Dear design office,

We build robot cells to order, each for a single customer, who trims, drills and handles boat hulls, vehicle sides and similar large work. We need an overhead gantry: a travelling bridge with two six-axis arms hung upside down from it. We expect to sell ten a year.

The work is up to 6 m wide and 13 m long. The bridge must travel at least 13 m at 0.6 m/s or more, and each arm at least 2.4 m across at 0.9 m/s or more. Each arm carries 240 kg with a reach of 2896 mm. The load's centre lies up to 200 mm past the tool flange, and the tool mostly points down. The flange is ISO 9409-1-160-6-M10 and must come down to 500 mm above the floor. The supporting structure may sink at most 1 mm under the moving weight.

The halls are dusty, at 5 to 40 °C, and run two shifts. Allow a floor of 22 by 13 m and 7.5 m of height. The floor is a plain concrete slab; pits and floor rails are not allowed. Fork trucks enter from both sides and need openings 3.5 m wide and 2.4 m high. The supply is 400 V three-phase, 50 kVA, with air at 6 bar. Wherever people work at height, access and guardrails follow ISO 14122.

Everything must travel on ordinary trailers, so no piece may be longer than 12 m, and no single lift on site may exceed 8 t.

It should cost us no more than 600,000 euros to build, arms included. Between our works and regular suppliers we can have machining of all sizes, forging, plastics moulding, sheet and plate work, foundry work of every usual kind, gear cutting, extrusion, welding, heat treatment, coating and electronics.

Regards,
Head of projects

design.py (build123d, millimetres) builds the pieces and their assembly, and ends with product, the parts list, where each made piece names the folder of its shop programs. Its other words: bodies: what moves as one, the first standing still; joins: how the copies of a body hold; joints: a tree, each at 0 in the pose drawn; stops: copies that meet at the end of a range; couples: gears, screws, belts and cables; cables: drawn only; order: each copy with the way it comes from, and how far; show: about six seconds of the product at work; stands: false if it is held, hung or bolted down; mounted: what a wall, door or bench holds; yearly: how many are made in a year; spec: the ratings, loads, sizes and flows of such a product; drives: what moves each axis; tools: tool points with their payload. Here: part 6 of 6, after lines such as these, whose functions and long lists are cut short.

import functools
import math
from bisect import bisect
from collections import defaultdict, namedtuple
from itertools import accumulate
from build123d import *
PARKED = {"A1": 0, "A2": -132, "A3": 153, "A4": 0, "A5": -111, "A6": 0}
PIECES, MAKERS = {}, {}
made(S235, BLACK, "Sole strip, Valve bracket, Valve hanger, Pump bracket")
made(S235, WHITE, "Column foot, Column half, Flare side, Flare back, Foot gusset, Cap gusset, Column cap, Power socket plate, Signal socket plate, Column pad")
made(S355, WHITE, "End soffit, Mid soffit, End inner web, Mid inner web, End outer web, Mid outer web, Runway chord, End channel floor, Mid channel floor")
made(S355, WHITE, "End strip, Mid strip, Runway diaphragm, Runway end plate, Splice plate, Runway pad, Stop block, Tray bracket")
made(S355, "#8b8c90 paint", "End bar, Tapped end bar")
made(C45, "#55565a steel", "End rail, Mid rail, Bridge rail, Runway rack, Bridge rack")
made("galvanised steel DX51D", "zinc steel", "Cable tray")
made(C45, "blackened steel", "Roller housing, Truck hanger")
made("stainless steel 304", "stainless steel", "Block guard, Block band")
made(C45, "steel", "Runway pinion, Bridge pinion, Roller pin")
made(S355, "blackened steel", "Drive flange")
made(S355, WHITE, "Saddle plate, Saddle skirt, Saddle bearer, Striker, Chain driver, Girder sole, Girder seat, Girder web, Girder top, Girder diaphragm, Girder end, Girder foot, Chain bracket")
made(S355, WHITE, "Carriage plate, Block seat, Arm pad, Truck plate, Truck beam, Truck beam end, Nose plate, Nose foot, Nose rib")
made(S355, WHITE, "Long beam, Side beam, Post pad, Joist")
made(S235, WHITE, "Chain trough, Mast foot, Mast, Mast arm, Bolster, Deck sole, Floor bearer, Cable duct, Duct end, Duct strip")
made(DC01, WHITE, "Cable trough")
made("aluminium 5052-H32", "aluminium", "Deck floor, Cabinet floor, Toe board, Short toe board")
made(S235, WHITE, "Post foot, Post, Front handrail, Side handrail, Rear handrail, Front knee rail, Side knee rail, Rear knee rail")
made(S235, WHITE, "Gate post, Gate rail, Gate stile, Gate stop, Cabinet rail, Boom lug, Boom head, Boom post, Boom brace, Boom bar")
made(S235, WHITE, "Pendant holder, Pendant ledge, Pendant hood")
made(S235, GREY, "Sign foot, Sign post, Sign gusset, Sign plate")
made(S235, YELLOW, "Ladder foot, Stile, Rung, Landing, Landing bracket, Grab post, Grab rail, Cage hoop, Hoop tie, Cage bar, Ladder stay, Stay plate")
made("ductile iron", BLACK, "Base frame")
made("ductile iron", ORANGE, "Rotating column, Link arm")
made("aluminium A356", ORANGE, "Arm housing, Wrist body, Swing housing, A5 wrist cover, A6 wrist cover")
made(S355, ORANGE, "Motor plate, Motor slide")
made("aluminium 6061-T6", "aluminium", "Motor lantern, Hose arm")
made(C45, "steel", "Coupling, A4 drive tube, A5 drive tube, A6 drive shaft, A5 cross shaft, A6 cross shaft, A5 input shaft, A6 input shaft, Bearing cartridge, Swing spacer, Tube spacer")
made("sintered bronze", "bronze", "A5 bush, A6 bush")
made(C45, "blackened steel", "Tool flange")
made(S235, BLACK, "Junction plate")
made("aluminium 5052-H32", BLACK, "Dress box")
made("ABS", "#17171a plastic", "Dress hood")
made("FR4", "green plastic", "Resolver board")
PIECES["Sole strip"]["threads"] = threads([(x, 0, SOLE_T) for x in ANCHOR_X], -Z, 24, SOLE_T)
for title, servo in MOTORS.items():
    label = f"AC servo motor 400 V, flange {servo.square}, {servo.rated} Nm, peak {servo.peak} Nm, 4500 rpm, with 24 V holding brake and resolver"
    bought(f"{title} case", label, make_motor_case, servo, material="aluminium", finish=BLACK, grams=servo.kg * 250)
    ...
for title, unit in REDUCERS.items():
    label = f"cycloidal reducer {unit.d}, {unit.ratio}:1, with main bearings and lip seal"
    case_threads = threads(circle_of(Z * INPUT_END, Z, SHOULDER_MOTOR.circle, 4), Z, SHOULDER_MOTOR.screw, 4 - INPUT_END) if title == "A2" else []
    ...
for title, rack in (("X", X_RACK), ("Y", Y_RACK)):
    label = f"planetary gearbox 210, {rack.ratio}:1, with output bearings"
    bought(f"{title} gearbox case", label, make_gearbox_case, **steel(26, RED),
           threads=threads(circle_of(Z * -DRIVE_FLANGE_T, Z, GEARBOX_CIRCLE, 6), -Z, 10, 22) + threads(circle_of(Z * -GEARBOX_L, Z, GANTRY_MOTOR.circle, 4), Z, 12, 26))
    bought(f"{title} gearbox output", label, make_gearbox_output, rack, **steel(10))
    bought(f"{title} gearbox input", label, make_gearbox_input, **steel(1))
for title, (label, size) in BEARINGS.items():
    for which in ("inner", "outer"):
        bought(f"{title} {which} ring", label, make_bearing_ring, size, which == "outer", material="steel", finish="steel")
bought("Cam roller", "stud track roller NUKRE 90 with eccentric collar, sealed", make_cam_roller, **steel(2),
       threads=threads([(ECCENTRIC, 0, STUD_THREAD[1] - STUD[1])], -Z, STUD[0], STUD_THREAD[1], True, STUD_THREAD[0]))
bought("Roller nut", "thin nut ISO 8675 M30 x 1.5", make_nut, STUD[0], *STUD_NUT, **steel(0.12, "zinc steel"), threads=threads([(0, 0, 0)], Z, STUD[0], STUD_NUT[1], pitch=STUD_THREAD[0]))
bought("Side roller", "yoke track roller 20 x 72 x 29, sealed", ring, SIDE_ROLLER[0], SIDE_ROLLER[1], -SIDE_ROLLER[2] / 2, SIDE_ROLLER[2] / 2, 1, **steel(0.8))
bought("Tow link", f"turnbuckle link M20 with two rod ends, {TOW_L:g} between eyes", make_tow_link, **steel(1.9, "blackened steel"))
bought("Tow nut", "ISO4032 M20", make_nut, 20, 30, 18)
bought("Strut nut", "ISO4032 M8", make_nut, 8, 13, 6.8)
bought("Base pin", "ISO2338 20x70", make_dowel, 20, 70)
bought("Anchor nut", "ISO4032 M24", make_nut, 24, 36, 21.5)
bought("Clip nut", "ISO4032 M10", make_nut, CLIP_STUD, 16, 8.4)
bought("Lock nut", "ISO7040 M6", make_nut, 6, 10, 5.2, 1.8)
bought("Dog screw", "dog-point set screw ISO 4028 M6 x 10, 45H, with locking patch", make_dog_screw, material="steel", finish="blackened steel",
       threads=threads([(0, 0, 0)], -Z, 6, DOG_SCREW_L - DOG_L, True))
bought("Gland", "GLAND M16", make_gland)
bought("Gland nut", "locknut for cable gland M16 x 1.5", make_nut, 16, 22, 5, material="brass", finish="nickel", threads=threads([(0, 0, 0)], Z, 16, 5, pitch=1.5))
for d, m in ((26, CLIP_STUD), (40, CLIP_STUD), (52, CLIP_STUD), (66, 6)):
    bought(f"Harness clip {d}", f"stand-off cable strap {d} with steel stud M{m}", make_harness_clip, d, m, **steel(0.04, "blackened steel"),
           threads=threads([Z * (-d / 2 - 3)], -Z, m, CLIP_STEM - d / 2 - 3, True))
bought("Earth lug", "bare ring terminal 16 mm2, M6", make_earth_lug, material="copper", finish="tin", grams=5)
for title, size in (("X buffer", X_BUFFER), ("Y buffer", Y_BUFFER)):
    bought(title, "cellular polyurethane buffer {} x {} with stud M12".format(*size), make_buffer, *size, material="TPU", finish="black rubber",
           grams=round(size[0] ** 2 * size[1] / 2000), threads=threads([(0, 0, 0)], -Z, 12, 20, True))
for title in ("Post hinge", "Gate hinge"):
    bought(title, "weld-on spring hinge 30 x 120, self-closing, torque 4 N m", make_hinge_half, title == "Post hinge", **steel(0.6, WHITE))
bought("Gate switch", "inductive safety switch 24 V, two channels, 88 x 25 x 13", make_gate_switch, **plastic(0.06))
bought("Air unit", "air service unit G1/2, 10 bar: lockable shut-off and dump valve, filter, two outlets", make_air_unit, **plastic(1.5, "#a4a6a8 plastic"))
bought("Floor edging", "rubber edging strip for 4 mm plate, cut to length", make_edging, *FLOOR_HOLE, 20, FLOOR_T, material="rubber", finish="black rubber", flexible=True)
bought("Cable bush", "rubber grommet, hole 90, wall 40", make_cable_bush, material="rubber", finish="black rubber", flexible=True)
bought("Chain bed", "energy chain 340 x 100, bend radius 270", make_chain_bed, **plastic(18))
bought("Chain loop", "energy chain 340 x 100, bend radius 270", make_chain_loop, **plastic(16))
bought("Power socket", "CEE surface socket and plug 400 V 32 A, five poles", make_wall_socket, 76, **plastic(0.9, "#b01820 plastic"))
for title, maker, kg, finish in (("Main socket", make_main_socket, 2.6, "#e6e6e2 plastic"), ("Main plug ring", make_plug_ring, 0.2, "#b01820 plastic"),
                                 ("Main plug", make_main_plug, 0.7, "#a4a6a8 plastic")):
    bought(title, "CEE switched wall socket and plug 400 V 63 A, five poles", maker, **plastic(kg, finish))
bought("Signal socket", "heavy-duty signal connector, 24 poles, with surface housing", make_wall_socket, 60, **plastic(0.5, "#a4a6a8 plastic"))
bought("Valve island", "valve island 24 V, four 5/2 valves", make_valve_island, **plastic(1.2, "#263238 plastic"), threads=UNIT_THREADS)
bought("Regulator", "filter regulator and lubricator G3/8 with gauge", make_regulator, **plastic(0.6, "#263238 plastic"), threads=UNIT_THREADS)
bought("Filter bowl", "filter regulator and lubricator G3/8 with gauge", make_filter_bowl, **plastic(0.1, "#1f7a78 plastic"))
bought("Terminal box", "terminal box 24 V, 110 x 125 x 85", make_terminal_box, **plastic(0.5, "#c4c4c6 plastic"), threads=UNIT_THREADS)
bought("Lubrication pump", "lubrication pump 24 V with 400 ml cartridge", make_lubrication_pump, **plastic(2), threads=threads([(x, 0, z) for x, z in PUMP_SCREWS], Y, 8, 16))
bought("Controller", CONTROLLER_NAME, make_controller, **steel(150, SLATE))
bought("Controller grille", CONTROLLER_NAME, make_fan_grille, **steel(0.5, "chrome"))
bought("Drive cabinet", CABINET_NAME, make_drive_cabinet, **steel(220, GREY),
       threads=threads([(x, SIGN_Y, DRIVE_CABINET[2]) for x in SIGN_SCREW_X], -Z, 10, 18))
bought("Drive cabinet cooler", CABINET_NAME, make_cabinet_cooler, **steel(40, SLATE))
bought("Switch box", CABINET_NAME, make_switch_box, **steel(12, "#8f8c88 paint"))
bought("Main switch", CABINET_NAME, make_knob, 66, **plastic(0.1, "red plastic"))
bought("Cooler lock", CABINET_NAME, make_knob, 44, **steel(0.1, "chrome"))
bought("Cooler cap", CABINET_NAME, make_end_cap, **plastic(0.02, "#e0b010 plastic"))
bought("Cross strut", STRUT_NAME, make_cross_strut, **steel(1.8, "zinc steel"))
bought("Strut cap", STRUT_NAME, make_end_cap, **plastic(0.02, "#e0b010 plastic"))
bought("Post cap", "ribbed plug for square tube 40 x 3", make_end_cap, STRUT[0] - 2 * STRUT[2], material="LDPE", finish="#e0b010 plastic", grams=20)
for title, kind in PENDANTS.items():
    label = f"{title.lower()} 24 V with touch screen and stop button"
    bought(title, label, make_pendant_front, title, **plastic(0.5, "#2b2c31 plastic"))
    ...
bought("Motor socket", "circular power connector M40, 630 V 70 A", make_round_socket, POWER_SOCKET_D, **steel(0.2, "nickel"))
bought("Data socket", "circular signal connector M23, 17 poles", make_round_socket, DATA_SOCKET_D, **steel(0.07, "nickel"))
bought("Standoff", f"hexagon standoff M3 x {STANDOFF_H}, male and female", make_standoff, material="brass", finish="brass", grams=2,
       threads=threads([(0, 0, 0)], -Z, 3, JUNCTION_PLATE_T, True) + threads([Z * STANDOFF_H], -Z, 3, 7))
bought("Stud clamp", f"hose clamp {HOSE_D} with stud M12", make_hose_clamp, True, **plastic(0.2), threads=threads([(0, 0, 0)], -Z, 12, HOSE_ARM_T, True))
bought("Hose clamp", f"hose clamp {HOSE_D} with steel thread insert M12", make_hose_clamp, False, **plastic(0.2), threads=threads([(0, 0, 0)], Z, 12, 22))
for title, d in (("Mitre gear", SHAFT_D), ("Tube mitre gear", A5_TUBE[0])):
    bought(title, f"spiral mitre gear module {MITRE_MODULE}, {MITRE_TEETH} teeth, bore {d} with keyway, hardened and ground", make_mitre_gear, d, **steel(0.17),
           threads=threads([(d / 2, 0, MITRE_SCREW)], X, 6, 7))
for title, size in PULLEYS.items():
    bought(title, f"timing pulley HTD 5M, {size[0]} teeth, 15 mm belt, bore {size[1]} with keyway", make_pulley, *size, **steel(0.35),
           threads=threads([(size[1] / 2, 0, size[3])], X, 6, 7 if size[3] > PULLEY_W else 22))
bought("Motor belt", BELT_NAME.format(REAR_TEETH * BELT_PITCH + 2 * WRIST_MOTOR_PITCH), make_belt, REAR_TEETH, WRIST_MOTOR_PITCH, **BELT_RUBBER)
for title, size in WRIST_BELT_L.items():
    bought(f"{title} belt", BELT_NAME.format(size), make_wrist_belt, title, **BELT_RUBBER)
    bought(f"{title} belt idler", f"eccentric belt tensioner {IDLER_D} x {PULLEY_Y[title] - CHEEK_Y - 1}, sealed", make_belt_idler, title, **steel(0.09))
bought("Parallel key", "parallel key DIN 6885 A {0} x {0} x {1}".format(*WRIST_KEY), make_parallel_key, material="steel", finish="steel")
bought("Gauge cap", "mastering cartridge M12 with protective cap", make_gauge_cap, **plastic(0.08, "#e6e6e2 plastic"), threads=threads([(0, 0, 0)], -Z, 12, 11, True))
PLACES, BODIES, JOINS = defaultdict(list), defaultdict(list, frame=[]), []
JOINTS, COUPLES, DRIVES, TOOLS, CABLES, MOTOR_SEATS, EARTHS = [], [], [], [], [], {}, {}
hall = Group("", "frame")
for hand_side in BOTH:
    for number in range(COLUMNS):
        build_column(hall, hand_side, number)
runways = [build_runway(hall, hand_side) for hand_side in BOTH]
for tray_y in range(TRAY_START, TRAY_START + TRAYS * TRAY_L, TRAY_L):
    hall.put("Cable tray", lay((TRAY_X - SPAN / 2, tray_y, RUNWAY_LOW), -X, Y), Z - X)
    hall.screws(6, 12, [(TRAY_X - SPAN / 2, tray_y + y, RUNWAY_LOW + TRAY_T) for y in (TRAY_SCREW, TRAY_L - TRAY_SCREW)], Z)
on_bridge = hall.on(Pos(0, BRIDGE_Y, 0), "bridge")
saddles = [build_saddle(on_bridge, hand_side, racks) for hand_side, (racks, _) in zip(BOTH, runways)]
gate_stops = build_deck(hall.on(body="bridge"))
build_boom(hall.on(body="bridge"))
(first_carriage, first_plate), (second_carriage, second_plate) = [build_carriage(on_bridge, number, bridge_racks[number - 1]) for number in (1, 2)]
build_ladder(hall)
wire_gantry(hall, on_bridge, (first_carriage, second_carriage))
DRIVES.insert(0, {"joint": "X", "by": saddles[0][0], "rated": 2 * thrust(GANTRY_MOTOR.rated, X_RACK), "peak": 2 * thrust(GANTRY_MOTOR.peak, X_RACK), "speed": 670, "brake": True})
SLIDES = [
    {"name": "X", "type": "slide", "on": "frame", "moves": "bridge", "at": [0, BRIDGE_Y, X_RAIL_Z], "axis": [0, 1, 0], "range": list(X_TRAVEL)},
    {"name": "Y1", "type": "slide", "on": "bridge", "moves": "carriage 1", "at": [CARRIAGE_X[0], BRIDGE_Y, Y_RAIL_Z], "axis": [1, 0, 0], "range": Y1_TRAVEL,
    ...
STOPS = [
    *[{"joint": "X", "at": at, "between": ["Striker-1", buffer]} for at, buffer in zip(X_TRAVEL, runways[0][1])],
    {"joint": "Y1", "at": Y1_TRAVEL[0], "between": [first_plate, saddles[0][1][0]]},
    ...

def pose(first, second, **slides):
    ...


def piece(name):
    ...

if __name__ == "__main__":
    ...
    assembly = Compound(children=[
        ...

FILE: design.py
        *[place * piece("Tray bracket") for place in PLACES["Tray bracket"]],  # Tray bracket
        *[place * piece("Hex bolt M20x40") for place in PLACES["Hex bolt M20x40"]],  # Hex bolt M20x40
        *[place * piece("Cap screw M20x55") for place in PLACES["Cap screw M20x55"]],  # Cap screw M20x55
        *[place * piece("End rail") for place in PLACES["End rail"]],  # End rail
        *[place * piece("Cap screw M16x50") for place in PLACES["Cap screw M16x50"]],  # Cap screw M16x50
        *[place * piece("Mid rail") for place in PLACES["Mid rail"]],  # Mid rail
        *[place * piece("Runway rack") for place in PLACES["Runway rack"]],  # Runway rack
        *[place * piece("Cap screw M12x80") for place in PLACES["Cap screw M12x80"]],  # Cap screw M12x80
        *[place * piece("X buffer") for place in PLACES["X buffer"]],  # X buffer
        *[place * piece("Cable tray") for place in PLACES["Cable tray"]],  # Cable tray
        *[place * piece("Cap screw M6x12") for place in PLACES["Cap screw M6x12"]],  # Cap screw M6x12
        *[place * piece("Roller housing") for place in PLACES["Roller housing"]],  # Roller housing
        *[place * piece("Side roller") for place in PLACES["Side roller"]],  # Side roller
        *[place * piece("Roller pin") for place in PLACES["Roller pin"]],  # Roller pin
        *[place * piece("Set screw M12x12") for place in PLACES["Set screw M12x12"]],  # Set screw M12x12
        *[place * piece("Cam roller") for place in PLACES["Cam roller"]],  # Cam roller
        *[place * piece("Roller nut") for place in PLACES["Roller nut"]],  # Roller nut
        *[place * piece("Block guard") for place in PLACES["Block guard"]],  # Block guard
        *[place * piece("Block band") for place in PLACES["Block band"]],  # Block band
        *[place * piece("Saddle plate") for place in PLACES["Saddle plate"]],  # Saddle plate
        *[place * piece("Saddle bearer") for place in PLACES["Saddle bearer"]],  # Saddle bearer
        *[place * piece("Striker") for place in PLACES["Striker"]],  # Striker
        *[place * piece("Saddle skirt") for place in PLACES["Saddle skirt"]],  # Saddle skirt
        *[place * piece("Cap screw M16x60") for place in PLACES["Cap screw M16x60"]],  # Cap screw M16x60
        *[place * piece("Y buffer") for place in PLACES["Y buffer"]],  # Y buffer
        *[place * piece("Pump bracket") for place in PLACES["Pump bracket"]],  # Pump bracket
        *[place * piece("Lubrication pump") for place in PLACES["Lubrication pump"]],  # Lubrication pump
        *[place * piece("Cap screw M8x16") for place in PLACES["Cap screw M8x16"]],  # Cap screw M8x16
        *[place * piece("X gearbox case") for place in PLACES["X gearbox case"]],  # X gearbox case
        *[place * piece("X gearbox output") for place in PLACES["X gearbox output"]],  # X gearbox output
        *[place * piece("X gearbox input") for place in PLACES["X gearbox input"]],  # X gearbox input
        *[place * piece("Drive flange") for place in PLACES["Drive flange"]],  # Drive flange
        *[place * piece("Cap screw M10x25") for place in PLACES["Cap screw M10x25"]],  # Cap screw M10x25
        *[place * piece("Runway pinion") for place in PLACES["Runway pinion"]],  # Runway pinion
        *[place * piece("Gantry motor case") for place in PLACES["Gantry motor case"]],  # Gantry motor case
        *[place * piece("Gantry motor stator") for place in PLACES["Gantry motor stator"]],  # Gantry motor stator
        *[place * piece("Gantry motor brake") for place in PLACES["Gantry motor brake"]],  # Gantry motor brake
        *[place * piece("Gantry motor resolver") for place in PLACES["Gantry motor resolver"]],  # Gantry motor resolver
        *[place * piece("Gantry motor rotor") for place in PLACES["Gantry motor rotor"]],  # Gantry motor rotor
        *[place * piece("Cap screw M12x35") for place in PLACES["Cap screw M12x35"]],  # Cap screw M12x35
        *[place * piece("Cap screw M12x55") for place in PLACES["Cap screw M12x55"]],  # Cap screw M12x55
        *[place * piece("Girder sole") for place in PLACES["Girder sole"]],  # Girder sole
        *[place * piece("Girder diaphragm") for place in PLACES["Girder diaphragm"]],  # Girder diaphragm
        *[place * piece("Girder web") for place in PLACES["Girder web"]],  # Girder web
        *[place * piece("Girder top") for place in PLACES["Girder top"]],  # Girder top
        *[place * piece("Girder end") for place in PLACES["Girder end"]],  # Girder end
        *[place * piece("Girder foot") for place in PLACES["Girder foot"]],  # Girder foot
        *[place * piece("Girder seat") for place in PLACES["Girder seat"]],  # Girder seat
        *[place * piece("Chain bracket") for place in PLACES["Chain bracket"]],  # Chain bracket
        *[place * piece("Chain trough") for place in PLACES["Chain trough"]],  # Chain trough
        *[place * piece("Bridge rail") for place in PLACES["Bridge rail"]],  # Bridge rail
        *[place * piece("Bridge rack") for place in PLACES["Bridge rack"]],  # Bridge rack
        *[place * piece("Cap screw M10x60") for place in PLACES["Cap screw M10x60"]],  # Cap screw M10x60
        *[place * piece("Cap screw M20x80") for place in PLACES["Cap screw M20x80"]],  # Cap screw M20x80
        *[place * piece("Long beam") for place in PLACES["Long beam"]],  # Long beam
        *[place * piece("Joist") for place in PLACES["Joist"]],  # Joist
        *[place * piece("Floor bearer") for place in PLACES["Floor bearer"]],  # Floor bearer
        *[place * piece("Side beam") for place in PLACES["Side beam"]],  # Side beam
        *[place * piece("Post pad") for place in PLACES["Post pad"]],  # Post pad
        *[place * piece("Bolster") for place in PLACES["Bolster"]],  # Bolster
        *[place * piece("Deck sole") for place in PLACES["Deck sole"]],  # Deck sole
        *[place * piece("Truck beam") for place in PLACES["Truck beam"]],  # Truck beam
        *[place * piece("Truck beam end") for place in PLACES["Truck beam end"]],  # Truck beam end
        *[place * piece("Truck plate") for place in PLACES["Truck plate"]],  # Truck plate
        *[place * piece("Chain driver") for place in PLACES["Chain driver"]],  # Chain driver
        *[place * piece("Cable duct") for place in PLACES["Cable duct"]],  # Cable duct
        *[place * piece("Duct end") for place in PLACES["Duct end"]],  # Duct end
        *[place * piece("Duct strip") for place in PLACES["Duct strip"]],  # Duct strip
        *[place * piece("Cap screw M6x20") for place in PLACES["Cap screw M6x20"]],  # Cap screw M6x20
        *[place * piece("Lock nut") for place in PLACES["Lock nut"]],  # Lock nut
        *[place * piece("Cable trough") for place in PLACES["Cable trough"]],  # Cable trough
        *[place * piece("Cap screw M8x12") for place in PLACES["Cap screw M8x12"]],  # Cap screw M8x12
        *[place * piece("Deck floor") for place in PLACES["Deck floor"]],  # Deck floor
        *[place * piece("Toe board") for place in PLACES["Toe board"]],  # Toe board
        *[place * piece("Nose foot") for place in PLACES["Nose foot"]],  # Nose foot
        *[place * piece("Nose plate") for place in PLACES["Nose plate"]],  # Nose plate
        *[place * piece("Nose rib") for place in PLACES["Nose rib"]],  # Nose rib
        *[place * piece("Cap screw M16x40") for place in PLACES["Cap screw M16x40"]],  # Cap screw M16x40
        *[place * piece("Truck hanger") for place in PLACES["Truck hanger"]],  # Truck hanger
        *[place * piece("Cabinet floor") for place in PLACES["Cabinet floor"]],  # Cabinet floor
        *[place * piece("Short toe board") for place in PLACES["Short toe board"]],  # Short toe board
        *[place * piece("Cabinet rail") for place in PLACES["Cabinet rail"]],  # Cabinet rail
        *[place * piece("Cap screw M8x25") for place in PLACES["Cap screw M8x25"]],  # Cap screw M8x25
        *[place * piece("Floor edging") for place in PLACES["Floor edging"]],  # Floor edging
        *[place * piece("Tow link") for place in PLACES["Tow link"]],  # Tow link
        *[place * piece("Hex bolt M20x100") for place in PLACES["Hex bolt M20x100"]],  # Hex bolt M20x100
        *[place * piece("Tow nut") for place in PLACES["Tow nut"]],  # Tow nut
        *[place * piece("Controller") for place in PLACES["Controller"]],  # Controller
        *[place * piece("Controller grille") for place in PLACES["Controller grille"]],  # Controller grille
        *[place * piece("Drive cabinet") for place in PLACES["Drive cabinet"]],  # Drive cabinet
        *[place * piece("Drive cabinet cooler") for place in PLACES["Drive cabinet cooler"]],  # Drive cabinet cooler
        *[place * piece("Switch box") for place in PLACES["Switch box"]],  # Switch box
        *[place * piece("Cooler lock") for place in PLACES["Cooler lock"]],  # Cooler lock
        *[place * piece("Main switch") for place in PLACES["Main switch"]],  # Main switch
        *[place * piece("Cooler cap") for place in PLACES["Cooler cap"]],  # Cooler cap
        *[place * piece("Sign foot") for place in PLACES["Sign foot"]],  # Sign foot
        *[place * piece("Sign post") for place in PLACES["Sign post"]],  # Sign post
        *[place * piece("Sign gusset") for place in PLACES["Sign gusset"]],  # Sign gusset
        *[place * piece("Post cap") for place in PLACES["Post cap"]],  # Post cap
        *[place * piece("Cross strut") for place in PLACES["Cross strut"]],  # Cross strut
        *[place * piece("Strut cap") for place in PLACES["Strut cap"]],  # Strut cap
        *[place * piece("Sign plate") for place in PLACES["Sign plate"]],  # Sign plate
        *[place * piece("Cap screw M8x100") for place in PLACES["Cap screw M8x100"]],  # Cap screw M8x100
        *[place * piece("Strut nut") for place in PLACES["Strut nut"]],  # Strut nut
        *[place * piece("Post") for place in PLACES["Post"]],  # Post
        *[place * piece("Front handrail") for place in PLACES["Front handrail"]],  # Front handrail
        *[place * piece("Front knee rail") for place in PLACES["Front knee rail"]],  # Front knee rail
        *[place * piece("Post foot") for place in PLACES["Post foot"]],  # Post foot
        *[place * piece("Side handrail") for place in PLACES["Side handrail"]],  # Side handrail
        *[place * piece("Side knee rail") for place in PLACES["Side knee rail"]],  # Side knee rail
        *[place * piece("Rear handrail") for place in PLACES["Rear handrail"]],  # Rear handrail
        *[place * piece("Rear knee rail") for place in PLACES["Rear knee rail"]],  # Rear knee rail
        *[place * piece("Post hinge") for place in PLACES["Post hinge"]],  # Post hinge
        *[place * piece("Gate post") for place in PLACES["Gate post"]],  # Gate post
        *[place * piece("Gate stop") for place in PLACES["Gate stop"]],  # Gate stop
        *[place * piece("Gate switch") for place in PLACES["Gate switch"]],  # Gate switch
        *[place * piece("Cap screw M4x20") for place in PLACES["Cap screw M4x20"]],  # Cap screw M4x20
        *[place * piece("Gate stile") for place in PLACES["Gate stile"]],  # Gate stile
        *[place * piece("Gate rail") for place in PLACES["Gate rail"]],  # Gate rail
        *[place * piece("Gate hinge") for place in PLACES["Gate hinge"]],  # Gate hinge
        *[place * piece("Boom head") for place in PLACES["Boom head"]],  # Boom head
        *[place * piece("Boom lug") for place in PLACES["Boom lug"]],  # Boom lug
        *[place * piece("Boom post") for place in PLACES["Boom post"]],  # Boom post
        *[place * piece("Boom brace") for place in PLACES["Boom brace"]],  # Boom brace
        *[place * piece("Boom bar") for place in PLACES["Boom bar"]],  # Boom bar
        *[place * piece("Pendant holder") for place in PLACES["Pendant holder"]],  # Pendant holder
        *[place * piece("Pendant ledge") for place in PLACES["Pendant ledge"]],  # Pendant ledge
        *[place * piece("Pendant hood") for place in PLACES["Pendant hood"]],  # Pendant hood
        *[place * piece("Arm pendant") for place in PLACES["Arm pendant"]],  # Arm pendant
        *[place * piece("Arm pendant back") for place in PLACES["Arm pendant back"]],  # Arm pendant back
        *[place * piece("Arm pendant screen") for place in PLACES["Arm pendant screen"]],  # Arm pendant screen
        *[place * piece("Arm pendant stop button") for place in PLACES["Arm pendant stop button"]],  # Arm pendant stop button
        *[place * piece("Arm pendant keys") for place in PLACES["Arm pendant keys"]],  # Arm pendant keys
        *[place * piece("Cap screw M6x16") for place in PLACES["Cap screw M6x16"]],  # Cap screw M6x16
        *[place * piece("Gantry pendant") for place in PLACES["Gantry pendant"]],  # Gantry pendant
        *[place * piece("Gantry pendant back") for place in PLACES["Gantry pendant back"]],  # Gantry pendant back
        *[place * piece("Gantry pendant screen") for place in PLACES["Gantry pendant screen"]],  # Gantry pendant screen
        *[place * piece("Gantry pendant stop button") for place in PLACES["Gantry pendant stop button"]],  # Gantry pendant stop button
        *[place * piece("Gantry pendant keys") for place in PLACES["Gantry pendant keys"]],  # Gantry pendant keys
        *[place * piece("Carriage plate") for place in PLACES["Carriage plate"]],  # Carriage plate
        *[place * piece("Block seat") for place in PLACES["Block seat"]],  # Block seat
        *[place * piece("Arm pad") for place in PLACES["Arm pad"]],  # Arm pad
        *[place * piece("Base pin") for place in PLACES["Base pin"]],  # Base pin
        *[place * piece("Cable bush") for place in PLACES["Cable bush"]],  # Cable bush
        *[place * piece("Cap screw M16x70") for place in PLACES["Cap screw M16x70"]],  # Cap screw M16x70
        *[place * piece("Y gearbox case") for place in PLACES["Y gearbox case"]],  # Y gearbox case
        *[place * piece("Y gearbox output") for place in PLACES["Y gearbox output"]],  # Y gearbox output
        *[place * piece("Y gearbox input") for place in PLACES["Y gearbox input"]],  # Y gearbox input
        *[place * piece("Bridge pinion") for place in PLACES["Bridge pinion"]],  # Bridge pinion
        *[place * piece("Mast foot") for place in PLACES["Mast foot"]],  # Mast foot
        *[place * piece("Mast") for place in PLACES["Mast"]],  # Mast
        *[place * piece("Mast arm") for place in PLACES["Mast arm"]],  # Mast arm
        *[place * piece("Harness clip 66") for place in PLACES["Harness clip 66"]],  # Harness clip 66
        *[place * piece("Chain bed") for place in PLACES["Chain bed"]],  # Chain bed
        *[place * piece("Chain loop") for place in PLACES["Chain loop"]],  # Chain loop
        *[place * piece("Valve bracket") for place in PLACES["Valve bracket"]],  # Valve bracket
        *[place * piece("Valve hanger") for place in PLACES["Valve hanger"]],  # Valve hanger
        *[place * piece("Valve island") for place in PLACES["Valve island"]],  # Valve island
        *[place * piece("Regulator") for place in PLACES["Regulator"]],  # Regulator
        *[place * piece("Filter bowl") for place in PLACES["Filter bowl"]],  # Filter bowl
        *[place * piece("Terminal box") for place in PLACES["Terminal box"]],  # Terminal box
        *[place * piece("Base frame") for place in PLACES["Base frame"]],  # Base frame
        *[place * piece("Harness clip 52") for place in PLACES["Harness clip 52"]],  # Harness clip 52
        *[place * piece("Harness clip 40") for place in PLACES["Harness clip 40"]],  # Harness clip 40
        *[place * piece("Junction plate") for place in PLACES["Junction plate"]],  # Junction plate
        *[place * piece("Gland") for place in PLACES["Gland"]],  # Gland
        *[place * piece("Gland nut") for place in PLACES["Gland nut"]],  # Gland nut
        *[place * piece("Motor socket") for place in PLACES["Motor socket"]],  # Motor socket
        *[place * piece("Cap screw M3x6") for place in PLACES["Cap screw M3x6"]],  # Cap screw M3x6
        *[place * piece("Data socket") for place in PLACES["Data socket"]],  # Data socket
        *[place * piece("Standoff") for place in PLACES["Standoff"]],  # Standoff
        *[place * piece("Resolver board") for place in PLACES["Resolver board"]],  # Resolver board
        *[place * piece("A1 reducer case") for place in PLACES["A1 reducer case"]],  # A1 reducer case
        *[place * piece("A1 lip seal") for place in PLACES["A1 lip seal"]],  # A1 lip seal
        *[place * piece("A1 main bearing") for place in PLACES["A1 main bearing"]],  # A1 main bearing
        *[place * piece("A1 reducer input") for place in PLACES["A1 reducer input"]],  # A1 reducer input
        *[place * piece("A1 reducer output") for place in PLACES["A1 reducer output"]],  # A1 reducer output
        *[place * piece("Painted screw M16x70") for place in PLACES["Painted screw M16x70"]],  # Painted screw M16x70
        *[place * piece("Rotating column") for place in PLACES["Rotating column"]],  # Rotating column
        *[place * piece("Harness clip 26") for place in PLACES["Harness clip 26"]],  # Harness clip 26
        *[place * piece("Cap screw M16x160") for place in PLACES["Cap screw M16x160"]],  # Cap screw M16x160
        *[place * piece("Main motor case") for place in PLACES["Main motor case"]],  # Main motor case
        *[place * piece("Main motor stator") for place in PLACES["Main motor stator"]],  # Main motor stator
        *[place * piece("Main motor brake") for place in PLACES["Main motor brake"]],  # Main motor brake
        *[place * piece("Main motor resolver") for place in PLACES["Main motor resolver"]],  # Main motor resolver
        *[place * piece("Main motor rotor") for place in PLACES["Main motor rotor"]],  # Main motor rotor
        *[place * piece("Stud clamp") for place in PLACES["Stud clamp"]],  # Stud clamp
        *[place * piece("A2 reducer case") for place in PLACES["A2 reducer case"]],  # A2 reducer case
        *[place * piece("A2 lip seal") for place in PLACES["A2 lip seal"]],  # A2 lip seal
        *[place * piece("A2 main bearing") for place in PLACES["A2 main bearing"]],  # A2 main bearing
        *[place * piece("A2 reducer input") for place in PLACES["A2 reducer input"]],  # A2 reducer input
        *[place * piece("A2 reducer output") for place in PLACES["A2 reducer output"]],  # A2 reducer output
        *[place * piece("Painted screw M16x60") for place in PLACES["Painted screw M16x60"]],  # Painted screw M16x60
        *[place * piece("Shoulder motor case") for place in PLACES["Shoulder motor case"]],  # Shoulder motor case
        *[place * piece("Shoulder motor stator") for place in PLACES["Shoulder motor stator"]],  # Shoulder motor stator
        *[place * piece("Shoulder motor brake") for place in PLACES["Shoulder motor brake"]],  # Shoulder motor brake
        *[place * piece("Shoulder motor resolver") for place in PLACES["Shoulder motor resolver"]],  # Shoulder motor resolver
        *[place * piece("Shoulder motor rotor") for place in PLACES["Shoulder motor rotor"]],  # Shoulder motor rotor
        *[place * piece("Link arm") for place in PLACES["Link arm"]],  # Link arm
        *[place * piece("Cap screw M16x65") for place in PLACES["Cap screw M16x65"]],  # Cap screw M16x65
        *[place * piece("Gauge cap") for place in PLACES["Gauge cap"]],  # Gauge cap
        *[place * piece("Arm housing") for place in PLACES["Arm housing"]],  # Arm housing
        *[place * piece("A3 reducer case") for place in PLACES["A3 reducer case"]],  # A3 reducer case
        *[place * piece("A3 lip seal") for place in PLACES["A3 lip seal"]],  # A3 lip seal
        *[place * piece("A3 main bearing") for place in PLACES["A3 main bearing"]],  # A3 main bearing
        *[place * piece("A3 reducer input") for place in PLACES["A3 reducer input"]],  # A3 reducer input
        *[place * piece("A3 reducer output") for place in PLACES["A3 reducer output"]],  # A3 reducer output
        *[place * piece("Painted screw M12x55") for place in PLACES["Painted screw M12x55"]],  # Painted screw M12x55
        *[place * piece("Cap screw M12x40") for place in PLACES["Cap screw M12x40"]],  # Cap screw M12x40
        *[place * piece("Swing housing") for place in PLACES["Swing housing"]],  # Swing housing
        *[place * piece("Swing bearing outer ring") for place in PLACES["Swing bearing outer ring"]],  # Swing bearing outer ring
        *[place * piece("Swing bearing inner ring") for place in PLACES["Swing bearing inner ring"]],  # Swing bearing inner ring
        *[place * piece("Bearing cartridge") for place in PLACES["Bearing cartridge"]],  # Bearing cartridge
        *[place * piece("Shaft bearing outer ring") for place in PLACES["Shaft bearing outer ring"]],  # Shaft bearing outer ring
        *[place * piece("Shaft bearing inner ring") for place in PLACES["Shaft bearing inner ring"]],  # Shaft bearing inner ring
        *[place * piece("A6 input shaft") for place in PLACES["A6 input shaft"]],  # A6 input shaft
        *[place * piece("Parallel key") for place in PLACES["Parallel key"]],  # Parallel key
        *[place * piece("Mitre gear") for place in PLACES["Mitre gear"]],  # Mitre gear
        *[place * piece("Dog screw") for place in PLACES["Dog screw"]],  # Dog screw
        *[place * piece("Cap screw M5x16") for place in PLACES["Cap screw M5x16"]],  # Cap screw M5x16
        *[place * piece("A6 reducer case") for place in PLACES["A6 reducer case"]],  # A6 reducer case
        *[place * piece("A6 lip seal") for place in PLACES["A6 lip seal"]],  # A6 lip seal
        *[place * piece("A6 main bearing") for place in PLACES["A6 main bearing"]],  # A6 main bearing
        *[place * piece("A6 reducer input") for place in PLACES["A6 reducer input"]],  # A6 reducer input
        *[place * piece("A6 reducer output") for place in PLACES["A6 reducer output"]],  # A6 reducer output
        *[place * piece("Painted screw M8x50") for place in PLACES["Painted screw M8x50"]],  # Painted screw M8x50
        *[place * piece("Wrist body") for place in PLACES["Wrist body"]],  # Wrist body
        *[place * piece("A4 reducer case") for place in PLACES["A4 reducer case"]],  # A4 reducer case
        *[place * piece("A4 lip seal") for place in PLACES["A4 lip seal"]],  # A4 lip seal
        *[place * piece("A4 main bearing") for place in PLACES["A4 main bearing"]],  # A4 main bearing
        *[place * piece("A4 reducer input") for place in PLACES["A4 reducer input"]],  # A4 reducer input
        *[place * piece("A4 reducer output") for place in PLACES["A4 reducer output"]],  # A4 reducer output
        *[place * piece("Nose bearing outer ring") for place in PLACES["Nose bearing outer ring"]],  # Nose bearing outer ring
        *[place * piece("Nose bearing inner ring") for place in PLACES["Nose bearing inner ring"]],  # Nose bearing inner ring
        *[place * piece("A5 reducer case") for place in PLACES["A5 reducer case"]],  # A5 reducer case
        *[place * piece("A5 lip seal") for place in PLACES["A5 lip seal"]],  # A5 lip seal
        *[place * piece("A5 main bearing") for place in PLACES["A5 main bearing"]],  # A5 main bearing
        *[place * piece("A5 reducer input") for place in PLACES["A5 reducer input"]],  # A5 reducer input
        *[place * piece("A5 reducer output") for place in PLACES["A5 reducer output"]],  # A5 reducer output
        *[place * piece("Cap screw M8x35") for place in PLACES["Cap screw M8x35"]],  # Cap screw M8x35
        *[place * piece("Cap screw M8x65") for place in PLACES["Cap screw M8x65"]],  # Cap screw M8x65
        *[place * piece("A5 input shaft") for place in PLACES["A5 input shaft"]],  # A5 input shaft
        *[place * piece("A5 wrist pulley") for place in PLACES["A5 wrist pulley"]],  # A5 wrist pulley
        *[place * piece("Swing spacer") for place in PLACES["Swing spacer"]],  # Swing spacer
        *[place * piece("A6 cross shaft") for place in PLACES["A6 cross shaft"]],  # A6 cross shaft
        *[place * piece("A6 wrist pulley") for place in PLACES["A6 wrist pulley"]],  # A6 wrist pulley
        *[place * piece("Cap screw M8x70") for place in PLACES["Cap screw M8x70"]],  # Cap screw M8x70
        *[place * piece("Tube bearing outer ring") for place in PLACES["Tube bearing outer ring"]],  # Tube bearing outer ring
        *[place * piece("Tube bearing inner ring") for place in PLACES["Tube bearing inner ring"]],  # Tube bearing inner ring
        *[place * piece("A4 drive tube") for place in PLACES["A4 drive tube"]],  # A4 drive tube
        *[place * piece("A5 bush") for place in PLACES["A5 bush"]],  # A5 bush
        *[place * piece("A4 pulley") for place in PLACES["A4 pulley"]],  # A4 pulley
        *[place * piece("A5 drive tube") for place in PLACES["A5 drive tube"]],  # A5 drive tube
        *[place * piece("A6 bush") for place in PLACES["A6 bush"]],  # A6 bush
        *[place * piece("A5 pulley") for place in PLACES["A5 pulley"]],  # A5 pulley
        *[place * piece("Tube spacer") for place in PLACES["Tube spacer"]],  # Tube spacer
        *[place * piece("Tube mitre gear") for place in PLACES["Tube mitre gear"]],  # Tube mitre gear
        *[place * piece("Motor belt") for place in PLACES["Motor belt"]],  # Motor belt
        *[place * piece("Motor plate") for place in PLACES["Motor plate"]],  # Motor plate
        *[place * piece("Motor slide") for place in PLACES["Motor slide"]],  # Motor slide
        *[place * piece("Cap screw M8x30") for place in PLACES["Cap screw M8x30"]],  # Cap screw M8x30
        *[place * piece("Wrist motor case") for place in PLACES["Wrist motor case"]],  # Wrist motor case
        *[place * piece("Wrist motor stator") for place in PLACES["Wrist motor stator"]],  # Wrist motor stator
        *[place * piece("Wrist motor brake") for place in PLACES["Wrist motor brake"]],  # Wrist motor brake
        *[place * piece("Wrist motor resolver") for place in PLACES["Wrist motor resolver"]],  # Wrist motor resolver
        *[place * piece("Wrist motor rotor") for place in PLACES["Wrist motor rotor"]],  # Wrist motor rotor
        *[place * piece("Motor pulley") for place in PLACES["Motor pulley"]],  # Motor pulley
        *[place * piece("Set screw M6x8") for place in PLACES["Set screw M6x8"]],  # Set screw M6x8
        *[place * piece("Cap screw M8x20") for place in PLACES["Cap screw M8x20"]],  # Cap screw M8x20
        *[place * piece("Motor lantern") for place in PLACES["Motor lantern"]],  # Motor lantern
        *[place * piece("Coupling") for place in PLACES["Coupling"]],  # Coupling
        *[place * piece("A6 drive shaft") for place in PLACES["A6 drive shaft"]],  # A6 drive shaft
        *[place * piece("A5 cross shaft") for place in PLACES["A5 cross shaft"]],  # A5 cross shaft
        *[place * piece("A5 belt idler") for place in PLACES["A5 belt idler"]],  # A5 belt idler
        *[place * piece("Cap screw M6x30") for place in PLACES["Cap screw M6x30"]],  # Cap screw M6x30
        *[place * piece("A5 belt") for place in PLACES["A5 belt"]],  # A5 belt
        *[place * piece("A5 wrist cover") for place in PLACES["A5 wrist cover"]],  # A5 wrist cover
        *[place * piece("Painted screw M5x20") for place in PLACES["Painted screw M5x20"]],  # Painted screw M5x20
        *[place * piece("A6 belt idler") for place in PLACES["A6 belt idler"]],  # A6 belt idler

        *[place * piece("A6 belt") for place in PLACES["A6 belt"]],  # A6 belt
        *[place * piece("A6 wrist cover") for place in PLACES["A6 wrist cover"]],  # A6 wrist cover
        *[place * piece("Tool flange") for place in PLACES["Tool flange"]],  # Tool flange
        *[place * piece("Dress box") for place in PLACES["Dress box"]],  # Dress box
        *[place * piece("Clip nut") for place in PLACES["Clip nut"]],  # Clip nut
        *[place * piece("Hose clamp") for place in PLACES["Hose clamp"]],  # Hose clamp
        *[place * piece("Cap screw M12x20") for place in PLACES["Cap screw M12x20"]],  # Cap screw M12x20
        *[place * piece("Dress hood") for place in PLACES["Dress hood"]],  # Dress hood
        *[place * piece("Hose arm") for place in PLACES["Hose arm"]],  # Hose arm
        *[place * piece("Set screw M8x16") for place in PLACES["Set screw M8x16"]],  # Set screw M8x16
        *[place * piece("Hex bolt M24x80") for place in PLACES["Hex bolt M24x80"]],  # Hex bolt M24x80
        *[place * piece("Ladder foot") for place in PLACES["Ladder foot"]],  # Ladder foot
        *[place * piece("Stile") for place in PLACES["Stile"]],  # Stile
        *[place * piece("Rung") for place in PLACES["Rung"]],  # Rung
        *[place * piece("Landing") for place in PLACES["Landing"]],  # Landing
        *[place * piece("Landing bracket") for place in PLACES["Landing bracket"]],  # Landing bracket
        *[place * piece("Grab post") for place in PLACES["Grab post"]],  # Grab post
        *[place * piece("Grab rail") for place in PLACES["Grab rail"]],  # Grab rail
        *[place * piece("Hoop tie") for place in PLACES["Hoop tie"]],  # Hoop tie
        *[place * piece("Cage hoop") for place in PLACES["Cage hoop"]],  # Cage hoop
        *[place * piece("Cage bar") for place in PLACES["Cage bar"]],  # Cage bar
        *[place * piece("Ladder stay") for place in PLACES["Ladder stay"]],  # Ladder stay
        *[place * piece("Stay plate") for place in PLACES["Stay plate"]],  # Stay plate
    ])

product = {
    "name": "Travelling-bridge gantry with two inverted six-axis arms",
    "yearly": 10,
    "pieces": PIECES,
    "bodies": dict(BODIES),
    "joins": JOINS,
    "joints": SLIDES + JOINTS,
    "stops": STOPS + gate_stops,
    "couples": COUPLES,
    "drives": DRIVES,
    "tools": TOOLS,
    # Supply: 400 V three-phase, 70 A in all, from the sockets on the third left column, through the left runway's chain to the deck:
    #   the 63 A one feeds the drive cabinet (29 A), two of 32 A the controllers (20 A), three their coolers and service outlets.
    #   Each cabinet has its main switch, fuses and cooling.
    # Motors, from 560 V links, rated and peak: the drive cabinet feeds the two X motors (13 A, 26 A). Each controller feeds, through its carriage's chain,
    #   a Y motor (13 A, 26 A) and, through motor socket and harness, A1 and A3 (19 A, 40 A, 2.5 mm2), A2 (38 A, 64 A, 6 mm2) and A4 to A6 (7 A, 11 A, 1 mm2).
    # 24 V, 20 A, from each cabinet: every motor's brake (1 A, its own output, two cores of the motor's cable), the valve island, the pendant, the gate switch,
    #   and the resolver board (0.3 A, data socket), which makes its own 5 V and reads the arm's six resolvers. The X and Y resolvers have cables of their own.
    # Earth: 16 mm2 leads from both socket plates, both saddles and the deck to the drive cabinet, and from each carriage and arm base to its controller.
    # Air, 6 bar: from the service unit on the third right column, one hose through both chains to each valve island, then through the gland and A1 to the tool hose.
    # Stop: each pendant's button and the gate switch open two channels of the safety relay, which brakes all fifteen axes and then takes their torque away.
    #   The cell's fence, which keeps hands from arms and pinions, reports through the signal sockets on the third right column and the right runway's chain.
    # The controllers' safe position monitoring limits every axis and keeps the arms apart; overtravel switches and the arms' own end buffers are left out
    "cables": CABLES,
    "order": hall.steps,
    "show": [
        {"move": pose((20, -85, 95, 0, -100, 0), (-20, -85, 95, 0, -100, 0), X=2200, Y1=-700, Y2=-300), "seconds": 2},
        {"move": pose((-55, -70, 35, 0, -55, 90), (55, -70, 35, 0, -55, -90), X=2200, Y1=-1200, Y2=-500), "seconds": 1.5},
        {"move": pose((-55, -75, 70, 0, -85, 90), (55, -75, 70, 0, -85, -90), X=700, Y1=-300, Y2=400), "seconds": 1.5},
        {"move": pose((-25, -90, 80, 90, -60, 200), (25, -90, 80, -90, -60, -200), X=700, Y1=500, Y2=400), "seconds": 1.5},
        {"move": pose(PARKED.values(), PARKED.values(), X=0, Y1=0, Y2=0), "seconds": 1.5},
    ],
    "stands": False,
    "mounted": [f"{name}-{k + 1}" for name in ("Sole strip", "Ladder foot") for k in range(len(PLACES[name]))],
    "spec": {"grams": 48_000_000, "volts": 400, "watts": 50_000},
}
